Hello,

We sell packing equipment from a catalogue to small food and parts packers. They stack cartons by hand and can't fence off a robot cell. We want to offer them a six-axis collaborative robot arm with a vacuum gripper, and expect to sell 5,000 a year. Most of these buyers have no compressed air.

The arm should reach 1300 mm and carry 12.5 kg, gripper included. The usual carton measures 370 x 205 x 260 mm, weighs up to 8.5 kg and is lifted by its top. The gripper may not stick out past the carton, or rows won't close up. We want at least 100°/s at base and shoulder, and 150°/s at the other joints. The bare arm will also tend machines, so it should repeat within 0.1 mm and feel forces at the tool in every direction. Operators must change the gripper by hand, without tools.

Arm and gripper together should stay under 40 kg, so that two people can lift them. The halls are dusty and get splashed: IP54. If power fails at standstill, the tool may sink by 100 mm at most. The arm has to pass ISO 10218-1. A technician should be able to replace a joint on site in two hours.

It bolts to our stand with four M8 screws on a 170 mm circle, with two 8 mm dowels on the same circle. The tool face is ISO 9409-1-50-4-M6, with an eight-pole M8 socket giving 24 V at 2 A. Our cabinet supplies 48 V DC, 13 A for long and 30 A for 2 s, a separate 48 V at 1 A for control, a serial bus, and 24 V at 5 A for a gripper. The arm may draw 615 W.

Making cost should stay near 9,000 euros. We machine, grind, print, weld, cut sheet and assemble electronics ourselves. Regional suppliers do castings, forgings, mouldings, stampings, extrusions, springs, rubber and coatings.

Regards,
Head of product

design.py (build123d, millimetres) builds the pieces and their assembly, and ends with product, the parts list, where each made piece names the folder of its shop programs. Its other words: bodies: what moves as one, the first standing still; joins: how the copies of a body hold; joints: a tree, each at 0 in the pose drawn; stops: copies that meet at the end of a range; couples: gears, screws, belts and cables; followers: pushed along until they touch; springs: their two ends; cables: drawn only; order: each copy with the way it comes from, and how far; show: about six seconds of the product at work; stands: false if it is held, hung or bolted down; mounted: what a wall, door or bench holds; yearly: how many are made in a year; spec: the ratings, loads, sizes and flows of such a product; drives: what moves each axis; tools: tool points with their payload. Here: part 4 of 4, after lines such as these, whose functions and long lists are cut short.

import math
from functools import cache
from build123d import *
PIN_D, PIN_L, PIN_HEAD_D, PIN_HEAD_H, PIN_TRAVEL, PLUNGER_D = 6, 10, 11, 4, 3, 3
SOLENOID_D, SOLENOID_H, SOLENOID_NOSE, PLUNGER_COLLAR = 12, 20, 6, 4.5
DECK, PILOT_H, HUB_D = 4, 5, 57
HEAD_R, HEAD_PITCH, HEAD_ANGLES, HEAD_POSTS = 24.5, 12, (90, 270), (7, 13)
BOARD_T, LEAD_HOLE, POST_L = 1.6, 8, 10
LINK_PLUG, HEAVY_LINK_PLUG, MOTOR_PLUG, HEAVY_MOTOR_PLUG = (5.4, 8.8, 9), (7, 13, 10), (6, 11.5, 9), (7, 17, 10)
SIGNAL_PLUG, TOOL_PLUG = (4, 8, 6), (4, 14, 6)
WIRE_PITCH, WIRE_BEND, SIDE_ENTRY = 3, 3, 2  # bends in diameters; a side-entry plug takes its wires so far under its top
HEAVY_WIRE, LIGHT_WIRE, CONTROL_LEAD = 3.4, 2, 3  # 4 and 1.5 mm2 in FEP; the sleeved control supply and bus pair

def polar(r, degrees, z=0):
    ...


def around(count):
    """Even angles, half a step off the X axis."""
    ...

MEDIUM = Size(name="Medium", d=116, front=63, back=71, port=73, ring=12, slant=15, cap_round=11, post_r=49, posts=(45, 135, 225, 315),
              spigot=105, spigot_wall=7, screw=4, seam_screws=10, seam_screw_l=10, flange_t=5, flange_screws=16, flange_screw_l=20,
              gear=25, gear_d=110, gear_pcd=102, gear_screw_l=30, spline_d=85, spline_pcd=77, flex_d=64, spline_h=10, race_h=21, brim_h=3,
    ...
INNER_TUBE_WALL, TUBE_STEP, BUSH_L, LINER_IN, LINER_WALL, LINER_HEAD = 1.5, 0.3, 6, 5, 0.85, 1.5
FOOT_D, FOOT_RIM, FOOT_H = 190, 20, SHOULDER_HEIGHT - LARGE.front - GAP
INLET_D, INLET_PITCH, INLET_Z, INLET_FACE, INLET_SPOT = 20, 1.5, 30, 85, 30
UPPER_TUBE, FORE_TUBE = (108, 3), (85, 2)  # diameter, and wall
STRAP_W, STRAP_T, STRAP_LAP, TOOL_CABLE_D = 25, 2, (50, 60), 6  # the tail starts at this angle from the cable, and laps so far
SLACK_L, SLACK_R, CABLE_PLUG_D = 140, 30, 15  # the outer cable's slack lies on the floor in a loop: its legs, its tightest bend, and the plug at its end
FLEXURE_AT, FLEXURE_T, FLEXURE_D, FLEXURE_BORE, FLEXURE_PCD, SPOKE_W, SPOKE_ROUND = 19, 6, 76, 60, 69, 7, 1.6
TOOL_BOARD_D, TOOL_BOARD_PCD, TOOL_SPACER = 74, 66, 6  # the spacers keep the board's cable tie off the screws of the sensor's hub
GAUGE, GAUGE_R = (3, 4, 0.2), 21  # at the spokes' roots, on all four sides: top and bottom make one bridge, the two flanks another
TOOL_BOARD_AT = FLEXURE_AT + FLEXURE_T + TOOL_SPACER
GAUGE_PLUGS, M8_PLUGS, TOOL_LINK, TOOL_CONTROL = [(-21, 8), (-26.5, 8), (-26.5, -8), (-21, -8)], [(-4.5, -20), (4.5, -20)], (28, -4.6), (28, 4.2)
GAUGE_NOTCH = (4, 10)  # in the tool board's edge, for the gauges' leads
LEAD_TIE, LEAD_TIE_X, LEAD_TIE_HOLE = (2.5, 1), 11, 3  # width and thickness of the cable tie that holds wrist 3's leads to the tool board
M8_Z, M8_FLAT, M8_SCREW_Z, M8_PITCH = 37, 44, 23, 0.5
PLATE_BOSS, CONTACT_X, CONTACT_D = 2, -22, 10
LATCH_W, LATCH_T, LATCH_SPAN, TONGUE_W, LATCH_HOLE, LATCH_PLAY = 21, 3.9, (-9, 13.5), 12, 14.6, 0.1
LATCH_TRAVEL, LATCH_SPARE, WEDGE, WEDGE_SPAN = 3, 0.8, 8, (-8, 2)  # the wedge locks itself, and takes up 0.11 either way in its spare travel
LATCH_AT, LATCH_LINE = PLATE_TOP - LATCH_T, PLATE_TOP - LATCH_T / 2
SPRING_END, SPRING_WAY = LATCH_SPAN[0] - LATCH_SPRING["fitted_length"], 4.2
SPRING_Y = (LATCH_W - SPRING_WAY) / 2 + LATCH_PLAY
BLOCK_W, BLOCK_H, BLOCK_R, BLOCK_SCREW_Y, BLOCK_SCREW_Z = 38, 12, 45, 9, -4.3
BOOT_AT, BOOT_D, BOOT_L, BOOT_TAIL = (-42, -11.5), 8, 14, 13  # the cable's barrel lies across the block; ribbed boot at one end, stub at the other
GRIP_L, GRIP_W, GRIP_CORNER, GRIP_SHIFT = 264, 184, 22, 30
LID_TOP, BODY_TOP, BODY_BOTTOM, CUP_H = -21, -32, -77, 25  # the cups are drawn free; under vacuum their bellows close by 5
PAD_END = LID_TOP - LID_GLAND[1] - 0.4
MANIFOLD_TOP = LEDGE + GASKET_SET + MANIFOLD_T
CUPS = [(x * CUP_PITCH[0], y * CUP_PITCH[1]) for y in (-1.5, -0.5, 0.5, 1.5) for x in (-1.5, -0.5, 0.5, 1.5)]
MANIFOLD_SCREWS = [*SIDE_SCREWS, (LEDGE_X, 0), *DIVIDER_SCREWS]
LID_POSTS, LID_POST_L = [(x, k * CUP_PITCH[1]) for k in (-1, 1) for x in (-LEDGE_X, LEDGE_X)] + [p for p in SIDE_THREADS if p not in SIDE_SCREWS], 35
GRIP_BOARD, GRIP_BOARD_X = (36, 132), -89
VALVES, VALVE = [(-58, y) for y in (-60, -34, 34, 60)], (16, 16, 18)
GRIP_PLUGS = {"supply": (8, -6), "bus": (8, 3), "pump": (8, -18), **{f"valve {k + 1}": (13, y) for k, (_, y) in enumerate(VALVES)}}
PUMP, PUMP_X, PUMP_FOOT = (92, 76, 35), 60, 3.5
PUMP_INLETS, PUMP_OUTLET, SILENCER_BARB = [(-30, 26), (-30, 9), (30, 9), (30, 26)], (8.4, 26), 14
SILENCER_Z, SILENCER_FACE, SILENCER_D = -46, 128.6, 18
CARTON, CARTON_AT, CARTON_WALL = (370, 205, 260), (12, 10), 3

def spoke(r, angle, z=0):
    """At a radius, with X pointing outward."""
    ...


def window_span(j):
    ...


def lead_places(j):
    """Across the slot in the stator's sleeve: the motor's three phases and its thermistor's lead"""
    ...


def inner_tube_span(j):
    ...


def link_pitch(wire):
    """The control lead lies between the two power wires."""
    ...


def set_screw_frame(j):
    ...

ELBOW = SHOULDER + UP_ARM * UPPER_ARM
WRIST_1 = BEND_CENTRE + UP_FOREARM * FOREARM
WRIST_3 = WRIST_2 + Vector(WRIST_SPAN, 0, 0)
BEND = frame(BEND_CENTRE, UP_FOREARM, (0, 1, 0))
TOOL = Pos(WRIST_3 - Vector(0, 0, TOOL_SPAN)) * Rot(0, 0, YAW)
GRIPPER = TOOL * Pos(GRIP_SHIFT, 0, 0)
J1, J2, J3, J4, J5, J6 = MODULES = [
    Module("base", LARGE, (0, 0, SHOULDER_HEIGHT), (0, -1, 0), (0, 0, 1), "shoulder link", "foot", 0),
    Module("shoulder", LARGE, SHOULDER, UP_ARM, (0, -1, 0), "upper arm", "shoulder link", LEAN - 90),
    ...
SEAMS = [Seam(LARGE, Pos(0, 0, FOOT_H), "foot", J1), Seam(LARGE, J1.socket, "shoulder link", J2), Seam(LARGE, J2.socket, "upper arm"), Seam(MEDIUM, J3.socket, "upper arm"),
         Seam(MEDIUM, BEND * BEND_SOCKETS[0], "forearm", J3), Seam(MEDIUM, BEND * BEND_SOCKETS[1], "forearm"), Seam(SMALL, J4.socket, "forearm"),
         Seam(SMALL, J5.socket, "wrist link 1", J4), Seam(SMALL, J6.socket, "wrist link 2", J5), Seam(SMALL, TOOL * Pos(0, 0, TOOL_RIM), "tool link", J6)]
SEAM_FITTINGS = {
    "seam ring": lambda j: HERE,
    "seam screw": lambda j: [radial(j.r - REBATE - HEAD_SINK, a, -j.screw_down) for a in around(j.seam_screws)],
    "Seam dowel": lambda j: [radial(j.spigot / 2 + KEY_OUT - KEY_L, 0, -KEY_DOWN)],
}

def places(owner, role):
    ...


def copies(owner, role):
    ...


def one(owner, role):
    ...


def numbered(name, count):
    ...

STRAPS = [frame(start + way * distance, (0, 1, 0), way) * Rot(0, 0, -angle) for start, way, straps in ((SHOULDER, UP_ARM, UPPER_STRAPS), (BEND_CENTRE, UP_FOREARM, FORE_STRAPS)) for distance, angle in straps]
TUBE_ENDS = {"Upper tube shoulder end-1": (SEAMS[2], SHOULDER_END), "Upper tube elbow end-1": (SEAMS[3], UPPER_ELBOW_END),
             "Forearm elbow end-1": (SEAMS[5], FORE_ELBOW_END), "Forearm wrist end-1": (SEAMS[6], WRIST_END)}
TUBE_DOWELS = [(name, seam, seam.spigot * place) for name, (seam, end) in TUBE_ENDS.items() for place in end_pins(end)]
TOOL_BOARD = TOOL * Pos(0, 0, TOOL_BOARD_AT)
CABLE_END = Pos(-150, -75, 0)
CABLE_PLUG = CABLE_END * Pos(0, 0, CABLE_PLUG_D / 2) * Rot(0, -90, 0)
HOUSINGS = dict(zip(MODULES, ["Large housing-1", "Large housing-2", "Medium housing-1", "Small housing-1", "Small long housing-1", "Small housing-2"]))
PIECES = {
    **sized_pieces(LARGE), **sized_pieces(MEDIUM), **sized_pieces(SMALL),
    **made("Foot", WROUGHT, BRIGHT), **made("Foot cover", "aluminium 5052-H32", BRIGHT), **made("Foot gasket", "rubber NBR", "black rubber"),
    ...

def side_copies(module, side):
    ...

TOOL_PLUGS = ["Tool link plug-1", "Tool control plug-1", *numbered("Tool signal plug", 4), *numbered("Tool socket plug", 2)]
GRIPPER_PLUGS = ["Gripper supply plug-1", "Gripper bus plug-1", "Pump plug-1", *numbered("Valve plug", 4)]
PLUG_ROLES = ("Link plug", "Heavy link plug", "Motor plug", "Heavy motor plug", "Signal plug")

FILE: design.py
TOOL_END = ["Tool housing-1", "Tool flange-1", "Flange O ring-1", "Force sensor body-1", *numbered("Sensor rim screw", 8), *numbered("Sensor hub screw", 8), *numbered("Strain gauge", 16),
            *numbered("Tool board spacer", 4), "Tool board-1", *numbered("Tool board screw", 4), *TOOL_PLUGS, "Lead tie-1", "Tool socket-1", "Socket plate-1", "Socket plate screw-1",
            "Changer dowel-1", "Locating dowel-1", "Changer-1", *numbered("Changer screw", 4), "Changer stud-1", "Changer magnet-1", "Contact block-1", "Cable block-1", *numbered("Cable block screw", 2),
            "Blanking plug-1", "Changer set screw-1", "Changer plate-1", "Contact pad-1", *numbered("Latch spring", 2), "Latch keeper-1", *numbered("Keeper screw", 4), *numbered("Lid O ring", 5),
            "Gripper body-1", "Manifold gasket-1", "Manifold plate-1", *numbered("Manifold screw", len(MANIFOLD_SCREWS)),
            *numbered("Lid post", len(LID_POSTS)), *numbered("Gripper board post", 2), "Gripper board-1", *numbered("Gripper board screw", 2), *GRIPPER_PLUGS,
            *numbered("Vacuum valve", 4), "Vacuum pump-1", *numbered("Pump screw", 4), "Silencer-1", "Breather-1", *numbered("Tie spacer", 4), *numbered("Tie screw", 4),
            "Lid gasket-1", "Gripper lid-1", *numbered("Lid screw", len(LID_POSTS)), *numbered("Cup fitting", 16), *numbered("Suction cup", 16), "Carton-1"]
# The tool link counts the gripper, which comes off at the latch, and the carton, which the vacuum holds with up to 1,000 N
BODIES = {"foot": ["Foot-1"], "shoulder link": [],
          "upper arm": ["Upper tube-1", "Upper tube shoulder end-1", "Upper tube elbow end-1", *numbered("Upper arm strap", 2)],
          "forearm": ["Forearm tube-1", "Elbow bend-1", "Forearm elbow end-1", "Forearm wrist end-1", *numbered("Forearm strap", 2)],
          "wrist link 1": [], "wrist link 2": [], "tool link": TOOL_END, "latch": ["Latch-1", "Latch button-1"]}
JOINS = [["Upper tube shoulder end-1", "Upper tube-1", "glue"], ["Upper tube elbow end-1", "Upper tube-1", "glue"], ["Forearm elbow end-1", "Forearm tube-1", "glue"],
         ["Forearm wrist end-1", "Forearm tube-1", "glue"], ["Changer dowel-1", "Changer-1", "press"], ["Contact block-1", "Changer-1", "glue"], ["Contact pad-1", "Changer plate-1", "glue"],
         ["Locating dowel-1", "Changer-1", "press"], ["Changer stud-1", "Changer-1", "press"], ["Changer magnet-1", "Changer-1", "glue"], ["Latch-1", "Latch button-1", "glue"],
         *[[c, "Force sensor body-1", "glue"] for c in numbered("Strain gauge", 16)], *[[c, "Tool board-1", "solder"] for c in TOOL_PLUGS],
         *[[c, "Gripper board-1", "solder"] for c in GRIPPER_PLUGS], ["Lead tie-1", "Tool board-1", "tie"], ["Blanking plug-1", "Changer-1", "glue"],
         *[[cup, fitting, "snap"] for cup, fitting in zip(numbered("Suction cup", 16), numbered("Cup fitting", 16))],
         # The straps are wrapped once round and close on themselves by hook and loop
         *[[c, "Upper tube-1", "tie"] for c in numbered("Upper arm strap", 2)], *[[c, "Forearm tube-1", "tie"] for c in numbered("Forearm strap", 2)]]
JOINS += [[one(seam, "Seam dowel"), name, "press"] for name, (seam, _) in TUBE_ENDS.items()]
for k, (name, seam, _) in enumerate(TUBE_DOWELS, 1):
    BODIES[seam.link].append(f"Tube dowel-{k}")
    JOINS.append([f"Tube dowel-{k}", name, "press"])
TRAVEL, ELBOW_TRAVEL = 360, 162  # each way from the controller's zero; the elbow's module turns as far as the others, but the wrist would strike the upper arm
JOINTS, INNER_JOINTS, COUPLES, DRIVES, SPRINGS, STOPS, FOLLOWERS = [], [], [], [], [], [], []


def point(place, x=0, y=0, z=0):
    return (place * Pos(x, y, z)).position


def way(place, x=0, y=0, z=0):
    return (point(place, x, y, z) - place.position).normalized()


for s in SEAMS:
    BODIES[s.link] += [c for role in SEAM_FITTINGS for c in copies(s, role)]
for m in MODULES:
    size, rotor, star, pin, plunger = m.size, f"{m.name} rotor", f"{m.name} brake star", f"{m.name} brake pin", f"{m.name} plunger"
    BODIES[m.case] += [HOUSINGS[m], *side_copies(m, "case")]
    BODIES[m.output] += side_copies(m, "output") + side_copies(m, "tube")
    BODIES[rotor], BODIES[star], BODIES[pin], BODIES[plunger] = (side_copies(m, side) for side in ("rotor", "star", "pin", "plunger"))
    JOINS += [[one(m, "stator"), HOUSINGS[m], "glue"], [one(m, "shaft seal"), HOUSINGS[m], "press"], [one(m.seam, "Seam dowel"), one(m, "output flange"), "press"]]
    JOINS += [[one(m, a), one(m, b), how] for a, b, how in (
        ("rotor", "motor shaft", "glue"), ("wave generator", "motor shaft", "glue"), ("bush", "motor shaft", "glue"), ("snap ring", "motor shaft", "snap"),
        ("front bearing inner ring", "motor shaft", "press"), ("rear bearing inner ring", "motor shaft", "press"),
        ("rear bearing outer ring", "mounting plate", "glue"), ("inner tube", "output flange", "press"), ("grommet", "output flange", "glue"),
        ("motor encoder ring", "motor shaft", "press"), ("nose seal", "output flange", "press"), ("wire liner", "drive board", "snap"))]
    JOINS += [[c, one(m, "drive board"), "solder"] for role in PLUG_ROLES for c in copies(m, role)]
    JOINS += [[pad_copy, one(m, "heat bridge"), "glue"] for pad_copy in copies(m, "gap pad")]
    JOINS += [[facing, washer, "glue"] for facing, washer in zip(copies(m, "friction facing"), copies(m, "backing washer"))]
    inverted = m in (J1, J2)  # their housings turn on their outputs
    JOINTS.append({"name": m.name, "type": "hinge", "on": m.output if inverted else m.case, "moves": m.case if inverted else m.output, "at": m.centre, "axis": m.axis,
                   "range": [side * (ELBOW_TRAVEL if m is J3 else TRAVEL) - m.drawn for side in (-1, 1)]})
    INNER_JOINTS += [{"name": rotor, "type": "hinge", "on": m.case, "moves": rotor, "at": m.centre, "axis": m.axis},
                     # The star slips on the shaft when it strikes the pin at speed
                     {"name": f"{m.name} clutch", "type": "hinge", "on": rotor, "moves": star, "at": m.centre, "axis": m.axis, "holds_by": [copies(m, "friction facing")[1], one(m, "brake star")]},
                     # Drawn released: the powered solenoid holds the pin down, and the spring lifts it into the star when the power goes
                     {"name": f"{m.name} brake", "type": "slide", "on": m.case, "moves": pin, "at": places(m, "Brake pin")[0].position, "axis": m.axis, "range": [0, PIN_TRAVEL]},
                     {"name": f"{m.name} solenoid", "type": "slide", "on": m.case, "moves": plunger, "at": places(m, "Solenoid plunger")[0].position, "axis": m.axis, "range": [0, PIN_TRAVEL],
                      "holds_by": [one(m, "Brake solenoid"), one(m, "Solenoid plunger")]}]
    FOLLOWERS.append({"joint": f"{m.name} brake", "between": [one(m, "Brake pin"), one(m, "Solenoid plunger")], "toward": 1})
    STOPS += [{"joint": f"{m.name} brake", "at": 0, "between": [one(m, "Brake pin"), HOUSINGS[m]]}, {"joint": f"{m.name} brake", "at": PIN_TRAVEL, "between": [one(m, "Brake pin"), one(m, "mounting plate")]},
              *[{"joint": f"{m.name} solenoid", "at": end, "between": [one(m, "Solenoid plunger"), one(m, "Brake solenoid")]} for end in (0, PIN_TRAVEL)]]
    SPRINGS.append({"copy": one(m, "Brake spring"), "from": [m.case, places(m, "Brake spring")[0].position], "to": [pin, point(places(m, "Brake pin")[0], z=-PIN_L)]})
    COUPLES.append({"follows": rotor, "drive": m.name, "ratio": -101 if inverted else 101, "between": [one(m, "wave generator"), one(m, "flexspline" if inverted else "circular spline")], "unit": True})
    DRIVES.append({"joint": m.name, "by": [one(m, "stator"), one(m, "rotor")], "rated": size.rated, "peak": size.peak, "speed": size.speed, "brake": True})
INNER_JOINTS.append({"name": "changer latch", "type": "slide", "on": "tool link", "moves": "latch", "at": point(TOOL, z=LATCH_LINE), "axis": way(TOOL, -1), "range": [0, LATCH_TRAVEL]})
STOPS += [{"joint": "changer latch", "at": end, "between": ["Latch-1", other]} for end, other in ((0, "Changer stud-1"), (LATCH_TRAVEL, "Changer plate-1"))]
SPRINGS += [{"copy": c, "from": ["tool link", point(TOOL, SPRING_END, y, LATCH_LINE)], "to": ["latch", point(TOOL, LATCH_SPAN[0], y, LATCH_LINE)]}
            for c, y in zip(numbered("Latch spring", 2), (-SPRING_Y, SPRING_Y))]

# ---------------------------------------------------------------- wires
UP, DOWN, OUT, IN = (0, 0, 1), (0, 0, -1), (1, 0, 0), (-1, 0, 0)


def run(link, place, *points):
    return [[link, point(place, *p), way(place, *d)] for p, d in points]


def back(points):
    return [[link, p, -d] for link, p, d in points[::-1]]


def arch(start, end, z, d):
    """A lead of diameter d, up from start, over, and down into the plug at end."""
    a, b = Vector(*start[:2], z), Vector(*end[:2], z)
    over, r = (b - a).normalized(), min(WIRE_BEND * d, (b - a).length / 2)
    crown = [a + over * r, b - over * r] if (b - a).length > 2 * r + 1 else [(a + b) / 2]
    return [(a, UP), *[(p + Vector(0, 0, r), over) for p in crown], (b, DOWN)]


def into_plug(j, start, name, size, pole, d):
    """Thin leads arch into the top of their plug; thick ones make a quarter turn into its side."""
    (x, y), top = j.plugs[name], j.board_at + BOARD_T + size[2]
    if d <= LIGHT_WIRE:
        return arch(start, (x, y + pole), top, d)
    corner, end = Vector(*start, top - SIDE_ENTRY), Vector(x + math.copysign(size[0] / 2 - 0.7, start[0] - x), y + pole, top - SIDE_ENTRY)
    over = (end - corner).normalized()
    return [(corner - Vector(0, 0, WIRE_BEND * d), UP), *[(corner + over * WIRE_BEND * d, over)] * ((end - corner).length > WIRE_BEND * d + 1), (end, over)]


def to_centre(m, side):
    """From the output flange, through the inner tube and the liner, to the board. The power wires lie on the sides -1 and 1, the control lead between them."""
    j = m.size
    y, flip = side * link_pitch(j.centre_wire), math.copysign(1, way(m.frame, y=1).dot(way(m.seam.spigot, y=1)) + 0.01)
    plug = ("centre", j.centre_plug, flip * y, j.centre_wire) if side else ("centre control", SIGNAL_PLUG, 0, CONTROL_LEAD)
    return run(m.output, m.seam.spigot, ((0, y, j.nose_end), UP)) + run(m.case, m.frame, ((0, flip * y, inner_tube_span(j)[1] - LINER_IN), UP), *into_plug(j, (0, flip * y), *plug))


def wire_way(j, y, out):
    """The motor's leads bow out through the window and come back above it; out is the distance from the shield."""
    bend = WIRE_BEND * j.phase_wire
    return [((j.shield + out + bend - j.phase_wire / 2, y, j.lead_at + bend), UP), ((j.shield + out, y, window_span(j)[1] - 4), UP)]


def to_port(m, side):
    """From the port, through its window outside the motor's leads, and past the mounting plate to the board."""
    j, wire = m.size, HEAVY_WIRE if m.size.heavy else LIGHT_WIRE
    y, out, bend = side * link_pitch(wire), j.phase_wire + 2, WIRE_BEND * max(wire, CONTROL_LEAD)
    plug = ("port", j.link_plug, y, wire) if side else ("port control", SIGNAL_PLUG, 0, CONTROL_LEAD)
    x = j.r + 2 if j is MEDIUM else j.shield + out
    above = [(p, d) for p, d in wire_way(j, y, out) if p[2] > j.front + 1.8 * bend]
    return run(m.case, m.frame, ((x + bend, y, j.front), IN), ((x, y, j.front + bend), UP), *above, *into_plug(j, (j.shield + out, y), *plug))


def cable(d, finish, through):
    return {"d": d, "finish": finish, "through": through}


def from_tool(side):
    """From the side of its plug, along the tool board under the cable tie, and up into wrist 3."""
    (x, y), size, d = (TOOL_LINK, LINK_PLUG, LIGHT_WIRE) if side else (TOOL_CONTROL, SIGNAL_PLUG, CONTROL_LEAD)
    lane, low, bend = side * link_pitch(LIGHT_WIRE), BOARD_T + CONTROL_LEAD - d / 2, WIRE_BEND * CONTROL_LEAD
    entry = (x - size[0] / 2, y + 2 * side, BOARD_T + size[2] - 1.5 * SIDE_ENTRY if side else low)
    return run("tool link", TOOL_BOARD, (entry, IN), ((LEAD_TIE_X + LEAD_TIE[0] / 2, lane, low), IN), ((bend, lane, low), IN), ((0, lane, low + bend), UP))


def link_wires(side, colour):
    """One lead of each of the seven sets that run from the base connector, board by board, to the tool board."""
    swing, y = 30, side * link_pitch(HEAVY_WIRE)
    foot = run("foot", Pos(), ((12 - INLET_FACE, y, INLET_Z), OUT), ((-swing, y, INLET_Z), OUT), ((0, y, INLET_Z + swing), UP))
    bend = run("forearm", BEND, ((0, y, -swing), UP), ((swing, y, 0), OUT))
    heavy = [foot + to_centre(J1, side), back(to_port(J1, side)) + to_centre(J2, side), back(to_port(J2, side)) + to_port(J3, -side)]
    light = [back(to_centre(J3, side)) + bend + to_port(J4, -side), back(to_centre(J4, side)) + to_port(J5, side), back(to_centre(J5, side)) + to_port(J6, side),
             from_tool(side) + to_centre(J6, side)]
    return [cable(d if side else CONTROL_LEAD, f"{colour} plastic", wire) for d, wires in ((HEAVY_WIRE, heavy), (LIGHT_WIRE, light)) for wire in wires]


def module_wires(m):
    j, wires = m.size, []
    leads = [*[(colour, "motor", j.motor_plug, pole * j.motor_plug[1] / 3, j.phase_wire) for pole, colour in ((-1, "blue"), (0, "yellow"), (1, "green"))], ("white", "thermistor", SIGNAL_PLUG, 0, 1.2)]
    for y, (colour, *plug) in zip(lead_places(j), leads):
        out = j.phase_wire / 2 + 0.3
        wires.append(cable(plug[-1], f"{colour} plastic", run(m.case, m.frame, ((j.stator_d / 2 - 3.5, y, j.lead_at), OUT), ((j.shield + 0.3, y, j.lead_at), OUT),
                                                                *wire_way(j, y, out), *into_plug(j, (j.shield + out, y), *plug))))
    for angle, z, plug in zip(HEAD_ANGLES, j.head_at, ("motor encoder", "output encoder")):
        wires.append(cable(1.5, "grey plastic", run(m.case, m.frame, (polar(HEAD_R, angle, z + BOARD_T + 2.5), UP), *into_plug(j, polar(HEAD_R, angle), plug, SIGNAL_PLUG, 0, 1.5))))
    for side, colour in ((-1, "red"), (1, "black")):
        start = point(spoke(j.pin_r - 3.2, j.pin_angle, j.plate_at + DECK + SOLENOID_H), y=1.5 * side)
        wires.append(cable(1, f"{colour} plastic", run(m.case, m.frame, (start, UP), *into_plug(j, tuple(start), "brake", SIGNAL_PLUG, -1.5 * side, 1))))
    return wires


def gauge_wires(angle, plug, lane):
    """Fine wires join the other three gauges to the top one's pads, and its lead runs under the board, and up through the notch to a plug."""
    root, side, top = TOOL * spoke(GAUGE_R, angle, FLEXURE_AT), SPOKE_W / 2 + 0.4, FLEXURE_T + GAUGE[2]
    over = [[((0, s * side, FLEXURE_T / 2), UP), ((0, s * side, top), UP), ((0, s * (side - 1.2), top + 1.2), (0, -s, 0)), ((0, s * (side - 2.4), top), DOWN)] for s in (-1, 1)]
    under = [((1, 1.5, -0.3), (0, 1, 0)), ((1, side - 0.5, -0.3), (0, 1, 0)), ((1, side + 0.5, 0.7), UP), ((1, side + 0.5, top), UP), ((1, side - 1, top + 1.5), (0, -1, 0)), ((1, side - 2.5, top), DOWN)]
    bend, level, sense = WIRE_BEND * 1.5, FLEXURE_AT + top + 2.2, math.copysign(1, lane)
    notch, turn = Vector(GAUGE_NOTCH[0] / 2 - TOOL_BOARD_D / 2, lane, level), Vector(polar(GAUGE_R + 5, sense * 135, level))
    start = Vector(polar(GAUGE_R - 1, angle, FLEXURE_AT + top + 0.75))
    far = start.X > 0
    along = (notch - (turn if far else start)).normalized()
    first = [(start, (-1, sense, 0.2)), ((0, sense * (GAUGE_R + 2), level), IN), (turn, along)] if far else [(start, along)]
    lead = run("tool link", TOOL, *first, (notch - along * bend, along), (notch + Vector(0, 0, bend), UP), *arch(tuple(notch), plug, TOOL_BOARD_AT + BOARD_T + TOOL_PLUG[2], 1.5))
    return [cable(1.5, "grey plastic", lead), *[cable(0.3, "copper", run("tool link", root, *points)) for points in (*over, under)]]


def tool_wires():
    wires = [wire for a, plug, lane in zip(around(4), GAUGE_PLUGS, (3, 1, -1, -3)) for wire in gauge_wires(a, plug, lane)]
    entry = TOOL_BOARD_AT + BOARD_T + SIGNAL_PLUG[2] - SIDE_ENTRY
    return wires + [cable(2, "black plastic", run("tool link", TOOL, ((math.copysign(1.2, x), 5 - M8_FLAT, M8_Z), (0, 1, 0)), ((x, y - 2, entry), (0, 1, 0)))) for x, y in M8_PLUGS]


def gripper_wires():
    board, pad_x, face = MANIFOLD_TOP + POST_L + BOARD_T, CONTACT_X - GRIP_SHIFT, PUMP_X - PUMP[0] / 2
    plug = {name: (GRIP_BOARD_X + x, y) for name, (x, y) in GRIP_PLUGS.items()}
    leads = [(side * WIRE_PITCH, colour) for side, colour in LINK_COLOURS]
    top, (x, y0) = board + LINK_PLUG[2], plug["supply"]
    ends = [(x, y0 - 2, top), (x, y0 + 2, top), (*plug["bus"], board + SIGNAL_PLUG[2])]
    wires = [cable(2, f"{colour} plastic", run("tool link", GRIPPER, ((pad_x, y, PAD_END), DOWN), ((pad_x - 7, y, LID_TOP - 10), IN), ((x + 9, end[1], LID_TOP - 10), IN), (end, DOWN)))
             for y, end, (_, colour) in zip((-WIRE_PITCH, 0, WIRE_PITCH), ends, LINK_COLOURS)]
    x, y0 = plug["pump"]
    wires += [cable(1.6, f"{colour} plastic", run("tool link", GRIPPER, ((x, y0 + y, top), UP), ((x + 6, y0 + y, top + 6), OUT), ((pad_x - 4, y - 6, top + 1), OUT), ((face, y - 6, top), OUT)))
              for y, colour in leads]
    for k, ((x, y), (inlet_y, inlet_z)) in enumerate(zip(VALVES, PUMP_INLETS)):
        wires.append(cable(1.5, "grey plastic", run("tool link", GRIPPER, *arch((x, y), plug[f"valve {k + 1}"], MANIFOLD_TOP + VALVE[2], 1.5))))
        wires.append(cable(6, "blue plastic", run("tool link", GRIPPER, ((x + VALVE[0] / 2 + 5, y, MANIFOLD_TOP + 9), OUT), ((face - 5, inlet_y, MANIFOLD_TOP + inlet_z), OUT))))  # vacuum hose
    y, z = PUMP_OUTLET[0], MANIFOLD_TOP + PUMP_OUTLET[1]
    wires.append(cable(8, "black plastic", run("tool link", GRIPPER, ((face - 5, y, z), IN), ((pad_x - 20, y, z), IN), ((SILENCER_BARB - SILENCER_FACE, 0, SILENCER_Z), IN))))  # exhaust hose
    return wires


def under_strap(link, strap, tube):
    r = (tube[0] + TOOL_CABLE_D) / 2 + 0.2
    return run(link, strap, ((r, 0, STRAP_W), DOWN), ((r, 0, 0), DOWN))


def floor_slack():
    """Out, back, and round toward the plug: the base draws it in as it turns"""
    r, far, near, back = SLACK_R, -SLACK_L, (0, -1, 0), (0, 1, 0)
    return run("foot", CABLE_END * Pos(0, 0, TOOL_CABLE_D / 2), ((2 * r, -4 * r, 0), near), ((0, -6 * r, 0), IN), ((far, -6 * r, 0), IN), ((far - 2 * r, -4 * r, 0), back),
               ((far, -2 * r, 0), OUT), ((0, -2 * r, 0), OUT), ((r, -r, 0), back))


def tool_cable():
    """From the changer, round the wrist, along both tubes under the straps, down to the floor, and to its plug."""
    return [*run("tool link", TOOL, ((BOOT_AT[0], -BLOCK_W / 2 - BOOT_L, BOOT_AT[1]), (0, -1, 0)), ((-8, -68, 6), (0.85, -0.3, 0.45))),
            *run("wrist link 2", Pos(WRIST_3), ((70, -12, -76), (0.25, 0.8, 0.55)), ((50, 55, -48), (-0.6, 0.75, 0.25))),
            *run("forearm", Pos(WRIST_1), ((72, 35, -4), (-0.6, 0.8, 0.1)), ((-5, 72, -4), (-1, 0, -0.15))),
            *under_strap("forearm", STRAPS[3], FORE_TUBE), *under_strap("forearm", STRAPS[2], FORE_TUBE),
            *run("forearm", BEND, ((86, -3, 56), (-0.6, -0.3, 0.72)), ((76, -28, 63), (-0.1, -1, -0.15)), ((74, -68, 10), (-0.05, -0.35, -0.93))),
            *run("upper arm", Pos(ELBOW), ((0, 70, 108), (0, -1, -0.1)), ((48, 35, 56), (0.62, -0.1, -0.78)), ((93, 28, -22), (0.55, -0.1, -0.83))),
            *under_strap("upper arm", STRAPS[1], UPPER_TUBE),
            *[p for k in (1, 2, 3) for p in run("upper arm", STRAPS[1] * Rot(0, 0, 24 * k), (((UPPER_TUBE[0] + TOOL_CABLE_D) / 2 + 2, 0, -80 * k), (0, 0.3, -1)))],
            *under_strap("upper arm", STRAPS[0], UPPER_TUBE), *run("upper arm", STRAPS[0], ((78, 10, -28), (0.55, 0.5, -0.65))),
            *run("foot", Pos(), ((-102, -90, 170), DOWN), ((-108, -80, 50), (-0.1, 0.1, -1))), *floor_slack(), *run("foot", CABLE_PLUG, ((0, 0, 0), UP))]

LINK_COLOURS = ((-1, "red"), (1, "black"), (0, "white"))  # supply, 0 V, sleeved control lead


# ---------------------------------------------------------------- order of assembly
def put(what, toward=None, travel=30, **more):
    step = {"put": [what] if isinstance(what, str) else what, **more}
    return step if toward is None else {**step, "from": toward, "travel": travel}


def group(name, *steps):
    return {"group": name, "steps": list(steps)}


def key_step(seam):
    return put(copies(seam, "Seam dowel"), way(seam.frame, 1), 15)


def close_seam(seam):
    screws = [put(c, way(p, z=1), 20) for c, p in zip(copies(seam, "seam screw"), places(seam, "seam screw"))]
    return [*screws, put(copies(seam, "seam ring"), in_place="opened")]  # the ring is closed: it is parked on the housing, then stretched over the screws


def build_module(m):
    rear, front, far, washers = m.axis, -m.axis, m.size.top + 30, [f"{m.name} front washer", f"{m.name} rear washer"]

    def fit(toward, *roles):
        return [put([c for r in role.split(" + ") for c in copies(m, r)], toward, far) for role in roles]

    def sealed(role, seal):
        return group(f"{m.name} {role}", *fit(None, role), *[put(c, toward) for c, toward in zip(copies(m, seal), (front, rear))])

    return [
        *[group(name, put(washer), put(facing, toward)) for name, washer, facing, toward in zip(washers, copies(m, "backing washer"), copies(m, "friction facing"), (rear, front))],
        group(f"{m.name} shaft", *fit(None, "motor shaft"), *fit(rear, "rotor"), put(f"@{washers[0]}", rear, far), *fit(rear, "brake star"), put(f"@{washers[1]}", rear, far),
              *fit(rear, "spring washer", "brake shim", "snap ring", "bush")),
        sealed("flexspline", "brim O ring"), sealed("circular spline", "spline O ring"),
        group(f"{m.name} plate", *fit(None, "mounting plate"), *fit(front, "rear bearing outer ring + rear bearing inner ring"), *fit(rear, "Short head post + Long head post"),
              *m.size.heavy * [*fit(rear, "heat bridge"), *fit(front, "Heat bridge screw")]),
        group(f"{m.name} flange", *fit(None, "output flange"), *fit(rear, "nose seal", "bearing spring", "inner tube"), *fit(front, "grommet")),
        group(f"{m.name} board", *fit(None, "drive board"), *fit(rear, " + ".join(PLUG_ROLES))),
        group(f"{m.name} module", put(HOUSINGS[m]), *fit(front, "shaft seal"), *fit(rear, "stator", "lead guard", "Brake spring", "Brake pin"), put(f"@{m.name} shaft", rear, far),
              put(f"@{m.name} plate", rear, far), *fit(rear, "board post"),
              put(copies(m, "shaft key"), path=[way(m.frame, 1) * 5, front * far]),
              put(f"@{m.name} flexspline", front, far), *fit(front, "roller bearing outer ring + roller bearing inner ring", "gear screw"),
              put(f"@{m.name} circular spline", front, far), *fit(front, "wave generator"),
              # The front bearing is pressed on by its inner ring, against the shaft's free rear end; the flange then slides over it
              *fit(front, "front bearing outer ring + front bearing inner ring"), put(f"@{m.name} flange", front, far), *fit(front, "flange screw", "slide ring"), key_step(m.seam),
              *fit(rear, "Brake solenoid + Solenoid plunger", "motor encoder ring"), put(copies(m, "Encoder read head")[0], rear, far), *fit(rear, "output encoder ring"),
              put(copies(m, "Encoder read head")[1], rear, far), *fit(rear, "Read head screw"), put(copies(m, "Encoder set screw"), way(m.frame * set_screw_frame(m.size), z=1), m.size.r),
              *m.size.heavy * fit(rear, "gap pad"), put(f"@{m.name} board", rear, far), *fit(rear, "Cap post"))]


def build_tube(name, tube, *ends):
    steps = [step for end in ends for step in (put(end, way(TUBE_ENDS[end][0].frame, z=-1), 40), key_step(TUBE_ENDS[end][0]))]
    return group(name, put(tube), *steps, *[put(f"Tube dowel-{k}", way(place, z=1), 15) for k, (end, _, place) in enumerate(TUBE_DOWELS, 1) if end in ends])


def mate(what, seam, sense):
    return [put(what, way(seam.frame, z=sense), 40), *close_seam(seam)]


BUTTON_WAY, BLOCK_WAY = way(TOOL, 1), way(TOOL, -1)
ORDER = [
    put("Foot-1"), put("Base connector-1", IN), put("Foot gasket-1", DOWN), put("Foot cover-1", DOWN), put(numbered("Cover screw", 6), DOWN), put(numbered("Foot screw", 4), UP, FOOT_H),
    *[step for m in MODULES for step in build_module(m)],
    build_tube("upper tube", "Upper tube-1", "Upper tube shoulder end-1", "Upper tube elbow end-1"),
    build_tube("forearm tube", "Forearm tube-1", "Forearm elbow end-1", "Forearm wrist end-1"),
    group("tool board", put("Tool board-1"), put(TOOL_PLUGS, UP), put("Lead tie-1", in_place="tied")),
    group("sealed flange", put("Tool flange-1"), put("Flange O ring-1", in_place="opened")),  # stretched over the neck
    group("force sensor", put("Force sensor body-1"), *[put(numbered("Strain gauge", 16)[k::4], toward) for k, toward in enumerate((UP, UP, DOWN, UP))]),
    group("tool end", put("Tool housing-1"), put("@force sensor", UP, 50), put(numbered("Sensor rim screw", 8), UP, 50), put("@sealed flange", DOWN), put(numbered("Sensor hub screw", 8), UP, 50),
          put(numbered("Tool board spacer", 4), UP, 50), put("@tool board", UP, 50), put(numbered("Tool board screw", 4), UP, 50),
          put("Socket plate-1", way(TOOL, y=-1)), put(["Tool socket-1", "Socket plate screw-1"], way(TOOL, y=-1))),
    group("changer", put("Changer-1"), put(["Changer dowel-1", "Locating dowel-1", "Contact block-1", "Changer stud-1"], UP), put("Changer magnet-1", DOWN),
          put("Changer set screw-1", way(TOOL, y=-1)), put("Blanking plug-1", BUTTON_WAY), put("Cable block-1", BLOCK_WAY), put(numbered("Cable block screw", 2), BLOCK_WAY)),
    group("tool end with changer", put("@tool end"), put("@changer", DOWN), put(numbered("Changer screw", 4), DOWN)),
    group("latch", put("Latch-1"), put("Latch button-1", BUTTON_WAY)),
    group("changer plate", put("Changer plate-1"), put("Contact pad-1", UP), put("@latch", UP), put(numbered("Latch spring", 2), UP), put("Latch keeper-1", UP), put(numbered("Keeper screw", 4), UP)),
    group("gripper board", put("Gripper board-1"), put(GRIPPER_PLUGS, UP)),
    # The pad's two plugs pass the plate and the lid one after the other, and go on the board while the lid is still open
    group("gripper top", put("Gripper lid-1"), put(numbered("Lid O ring", 5), UP), put("@changer plate", UP)),
    group("gripper", put("Gripper body-1"), put("Manifold gasket-1", UP, 50), put("Manifold plate-1", UP, 50), put(numbered("Manifold screw", len(MANIFOLD_SCREWS)), UP, 50),
          put([*numbered("Lid post", len(LID_POSTS)), *numbered("Gripper board post", 2)], UP, 50), put(numbered("Vacuum valve", 4), UP, 50), put("Vacuum pump-1", UP, 50), put(numbered("Pump screw", 4), UP, 50),
          put("@gripper board", UP, 50), put(numbered("Gripper board screw", 2), UP, 50), put("Silencer-1", BLOCK_WAY), put("Breather-1", DOWN), put("Lid gasket-1", UP),
          put(numbered("Tie spacer", 4), UP, 50), put("@gripper top", UP), put(numbered("Tie screw", 4), DOWN, 80), put(numbered("Lid screw", len(LID_POSTS)), UP),
          put(numbered("Cup fitting", 16), DOWN), put(numbered("Suction cup", 16), DOWN)),
    group("tool", put("@gripper"), put("@tool end with changer", UP, aside={c: BLOCK_WAY * LATCH_TRAVEL for c in BODIES["latch"]})),
    *mate("@base module", SEAMS[0], 1), *mate("@shoulder module", SEAMS[1], 1), *mate("@upper tube", SEAMS[2], 1), *mate("@elbow module", SEAMS[3], -1),
    *mate("Elbow bend-1", SEAMS[4], -1), *mate("@forearm tube", SEAMS[5], 1), *mate("@wrist 1 module", SEAMS[6], -1), *mate("@wrist 2 module", SEAMS[7], -1),
    *mate("@wrist 3 module", SEAMS[8], -1), *mate("@tool", SEAMS[9], -1),
    *[put(copies(m, role), m.axis, 60) for m in MODULES for role in ("wire liner", "cap gasket", "cap", "Cap screw")],
    put([*numbered("Upper arm strap", 2), *numbered("Forearm strap", 2)], in_place="wound"), put("Tool cable plug-1", UP), put("Carton-1", DOWN),
]

product = {
    "name": "Collaborative palletizing arm with vacuum gripper",
    "yearly": 5000,
    "pieces": PIECES, "bodies": BODIES, "joins": JOINS, "joints": JOINTS + INNER_JOINTS, "couples": COUPLES, "drives": DRIVES, "stops": STOPS, "springs": SPRINGS, "followers": FOLLOWERS,
    # The flange carries 12.5 kg, of which changer and gripper take 2.75; the rest is counted at the carton's centre.
    # Stretched level with the carton hanging, shoulder, elbow and wrist 1 hold up to 284, 131 and 22 N m. With the carton tilted the worst way they hold 302, 150 and 44.5:
    # over their lasting torques, and the elbow at its limit. So the controller lowers speed and payload with reach and offset, and the thermistors limit how long such a pose is held.
    "tools": [{"on": "Gripper body-1", "at": point(GRIPPER, *CARTON_AT, BODY_BOTTOM - CUP_H - CARTON[2] / 2), "payload_kg": 9.75}],
    # Drive supply, 48 V, 13 A for long and 30 A for 2 s: from the cabinet through the base connector, then by the red and black wires from board to board, 4 mm2 and 40 A plugs up to the elbow,
    #   1.5 mm2 and 20 A beyond. The controller plans each move inside that; fuse and braking resistor are in the cabinet, and the connector's shell earths the foot.
    # Control supply, 48 V, 1 A, and RS-485: the white lead, the same way. Only this supply holds the brakes off and feeds the gate drivers, so a motor that generates can't keep them alive.
    # The stop button is on the cabinet's pendant: the drives ramp down, and after 0.5 s a two-channel safety relay opens both supplies, whereupon all six brake pins spring in.
    # Each drive board: a three-phase bridge feeds its motor by the blue, yellow and green wires (peak 28, 22 and 8 A in the three sizes), and a white lead reads the winding's thermistor;
    #   12 V, 0.8 A goes through the monitor processor's switch to the gate drivers and the brake solenoid, whose other lead the controller switches: pulsed to pull, chopped to hold;
    #   3.3 V, 0.15 A from a second converter feeds the controller and, by a grey lead each, the motor's and the output's absolute read head.
    #   The monitor has a regulator, a reset and a transceiver of its own, and reads both encoders and the three currents too; both processors read its switch back.
    # Tool board: a quiet 2.5 V to the eight strain gauge bridges by four grey leads; by two black leads to the M8 socket 24 V, 2 A, two protected outputs, two inputs, and a pair for RS-485 or two analogue inputs.
    # Gripper: 24 V, 4.5 A and RS-485 from the cabinet by the outer cable, the cable block and the changer's contacts to the gripper board,
    #   which runs the pump (three wires) and switches the four valves with their pressure sensors (a grey lead each). Blue hoses join valves and pump heads,
    #   and the black one takes the exhaust to the silencer. To let go, each valve opens its chamber to the housing, which the breather keeps at the room's pressure.
    # Each lead is threaded with its plugs on, and twists over its free length; it is drawn without its slack
    # Through wrist 3 that length is only 114, from the liner to the tool board's cable tie. So these leads are loose, extra-fine cores (0.5 mm2 for the tool's 1.5 A) with 5 of slack.
    # The outer cable's slack on the floor gives the base its whole range. Its loops at elbow and wrist suit palletizing moves, not two full turns
    "cables": [*[wire for lead in LINK_COLOURS for wire in link_wires(*lead)], *[wire for m in MODULES for wire in module_wires(m)],
               *tool_wires(), *gripper_wires(), cable(TOOL_CABLE_D, "black rubber", tool_cable())],
    "order": ORDER,
    "show": [{"move": {"shoulder": -8, "elbow": 22, "wrist 1": 14}, "seconds": 1},
             {"move": {"base": 90, "shoulder": -35, "elbow": 35, "wrist 1": 0, "wrist 2": 12, "wrist 3": 180}, "seconds": 1.6},
             {"move": {"shoulder": -62, "elbow": 20, "wrist 1": -42, "wrist 2": 0}, "seconds": 1.1},
             {"move": {"base": 30, "shoulder": -20, "elbow": 28, "wrist 1": 8, "wrist 3": -180}, "seconds": 2.2},
             {"move": {"base": 0, "shoulder": 0, "elbow": 0, "wrist 1": 0, "wrist 3": 0}, "seconds": 1.2}],
    "stands": False, "mounted": ["Foot-1", *numbered("Foot screw", 4)],  # the screws go into the stand
    # Arm 33.5 kg, gripper 2.55, changer 0.2
    "spec": {"grams": 36250, "volts": 48, "watts": 615, "ip": 54, "mates": [["Foot-1", "PCD 170"], ["Tool flange-1", "PCD 50"]],
             # The air is drawn in: 0.6 bar is below the room's pressure
             "flows": [{"of": "air", "bar": 0.6, "in": point(GRIPPER, *CUPS[4 * k], BODY_BOTTOM - 9), "out": point(GRIPPER, x + VALVE[0] / 2 + 4, y, MANIFOLD_TOP + 9), "bore": 2}
                       for k, (x, y) in enumerate(VALVES)]},
}
